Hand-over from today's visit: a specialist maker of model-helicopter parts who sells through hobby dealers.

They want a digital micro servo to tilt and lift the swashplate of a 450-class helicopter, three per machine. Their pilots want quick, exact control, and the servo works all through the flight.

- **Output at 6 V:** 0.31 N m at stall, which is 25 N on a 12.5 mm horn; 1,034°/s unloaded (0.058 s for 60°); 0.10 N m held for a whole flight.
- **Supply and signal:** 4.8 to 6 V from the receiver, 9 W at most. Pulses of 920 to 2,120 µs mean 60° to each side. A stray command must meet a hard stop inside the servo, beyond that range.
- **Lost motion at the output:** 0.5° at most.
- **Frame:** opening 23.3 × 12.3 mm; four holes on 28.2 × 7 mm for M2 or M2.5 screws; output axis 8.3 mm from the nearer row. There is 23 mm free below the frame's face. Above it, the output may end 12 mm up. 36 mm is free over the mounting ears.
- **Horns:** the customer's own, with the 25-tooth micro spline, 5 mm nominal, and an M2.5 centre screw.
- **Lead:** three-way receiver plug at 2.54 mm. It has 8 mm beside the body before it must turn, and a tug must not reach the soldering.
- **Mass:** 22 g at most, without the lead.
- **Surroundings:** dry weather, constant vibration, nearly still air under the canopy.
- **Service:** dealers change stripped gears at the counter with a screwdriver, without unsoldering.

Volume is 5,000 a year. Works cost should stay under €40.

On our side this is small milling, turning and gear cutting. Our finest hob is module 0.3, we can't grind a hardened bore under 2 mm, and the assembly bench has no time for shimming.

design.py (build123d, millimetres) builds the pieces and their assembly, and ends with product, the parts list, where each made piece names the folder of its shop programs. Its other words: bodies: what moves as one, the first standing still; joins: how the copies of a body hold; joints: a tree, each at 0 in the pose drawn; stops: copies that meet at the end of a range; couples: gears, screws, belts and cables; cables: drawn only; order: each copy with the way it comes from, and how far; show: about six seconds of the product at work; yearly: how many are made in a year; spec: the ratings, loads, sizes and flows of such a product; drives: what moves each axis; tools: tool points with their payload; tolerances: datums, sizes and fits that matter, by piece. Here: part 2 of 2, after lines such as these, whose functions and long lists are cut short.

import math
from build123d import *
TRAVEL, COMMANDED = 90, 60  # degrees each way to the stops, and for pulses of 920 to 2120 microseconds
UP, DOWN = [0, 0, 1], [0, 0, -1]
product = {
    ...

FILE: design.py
    "order": [
        # The train is built in the upturned upper case. Each gear is greased as it goes in.
        {"put": ["Upper case-1"]},
        {"put": ["Upper bush-1", "Upper bush-2"], "from": DOWN, "travel": 8},
        {"group": "output", "steps": [{"put": ["Output gear-1"]}, {"put": ["Upper bearing outer ring-1", "Upper bearing inner ring-1"], "from": UP, "travel": 8}]},
        {"put": ["@output"], "from": DOWN, "travel": 14},
        *[step for n in ("Third", "Second", "First") for step in (
            {"group": f"{n} gear", "steps": [{"put": [f"{n} wheel-1"]}, {"put": [f"{n} pinion-1"], "from": UP, "travel": 6}]},
            {"put": [f"@{n} gear"], "from": DOWN, "travel": 12})],
        # The bridge alone locates the two cases; each shaft has one short bearing in either, and lines itself up.
        {"group": "deck", "steps": [
            {"put": ["Middle case-1"]}, {"put": ["Lower bush-1", "Lower bush-2"], "from": UP, "travel": 6},
            {"put": ["Lower bearing outer ring-1", "Lower bearing inner ring-1"], "from": UP, "travel": 8}]},
        {"put": ["@deck"], "from": DOWN, "travel": 12},
        # The potentiometer goes on the tail in plain view, with its rotor and the output both centred.
        {"put": ["Potentiometer-1", "Sensor rotor-1"], "from": DOWN, "travel": 12},
        {"group": "motor", "steps": [
            {"put": ["Motor can-1", "Motor cap-1", "Motor terminal-1", "Motor terminal-2", "Motor rotor-1"]},
            {"put": ["Motor pinion-1"], "from": UP, "travel": 4}]},
        {"put": ["@motor"], "from": DOWN, "travel": 18},
        # The strain relief is threaded on the lead and bonded with cyanoacrylate before the lead is soldered.
        {"put": ["Strain relief-1"], "from": DOWN, "travel": 5},
        {"put": ["Control board-1"], "from": DOWN, "travel": 4},
        {"group": "cover", "steps": [
            {"put": ["Bottom cover-1"]}, {"put": ["Insulating pad-1"], "from": UP, "travel": 8}, {"put": ["Board cushion-1"], "from": UP, "travel": 8}]},
        {"put": ["@cover"], "from": DOWN, "travel": 10},
        {"put": [f"Case screw-{k}" for k in range(1, 5)], "from": DOWN, "travel": 24},
        {"put": ["Inspection seal-1"], "from": [1, 0, 0], "travel": 6},
        # The contacts are crimped to the lead and then latched into the housing
        {"put": ["Plug housing-1", "Socket contact-1", "Socket contact-2", "Socket contact-3"], "from": UP, "travel": 10},
    ],
    "show": [
        {"move": {"output": COMMANDED}, "seconds": 1}, {"move": {"output": -COMMANDED}, "seconds": 1.6},
        {"move": {"output": COMMANDED / 3}, "seconds": 0.9}, {"move": {"output": -COMMANDED / 3}, "seconds": 0.6},
        {"move": {"output": COMMANDED}, "seconds": 1}, {"move": {"output": 0}, "seconds": 0.9},
    ],
    "spec": {"grams": 19.66, "volts": 6, "watts": 9, "loads": [{"joint": "output", "newton_metres": 0.31}]},
}
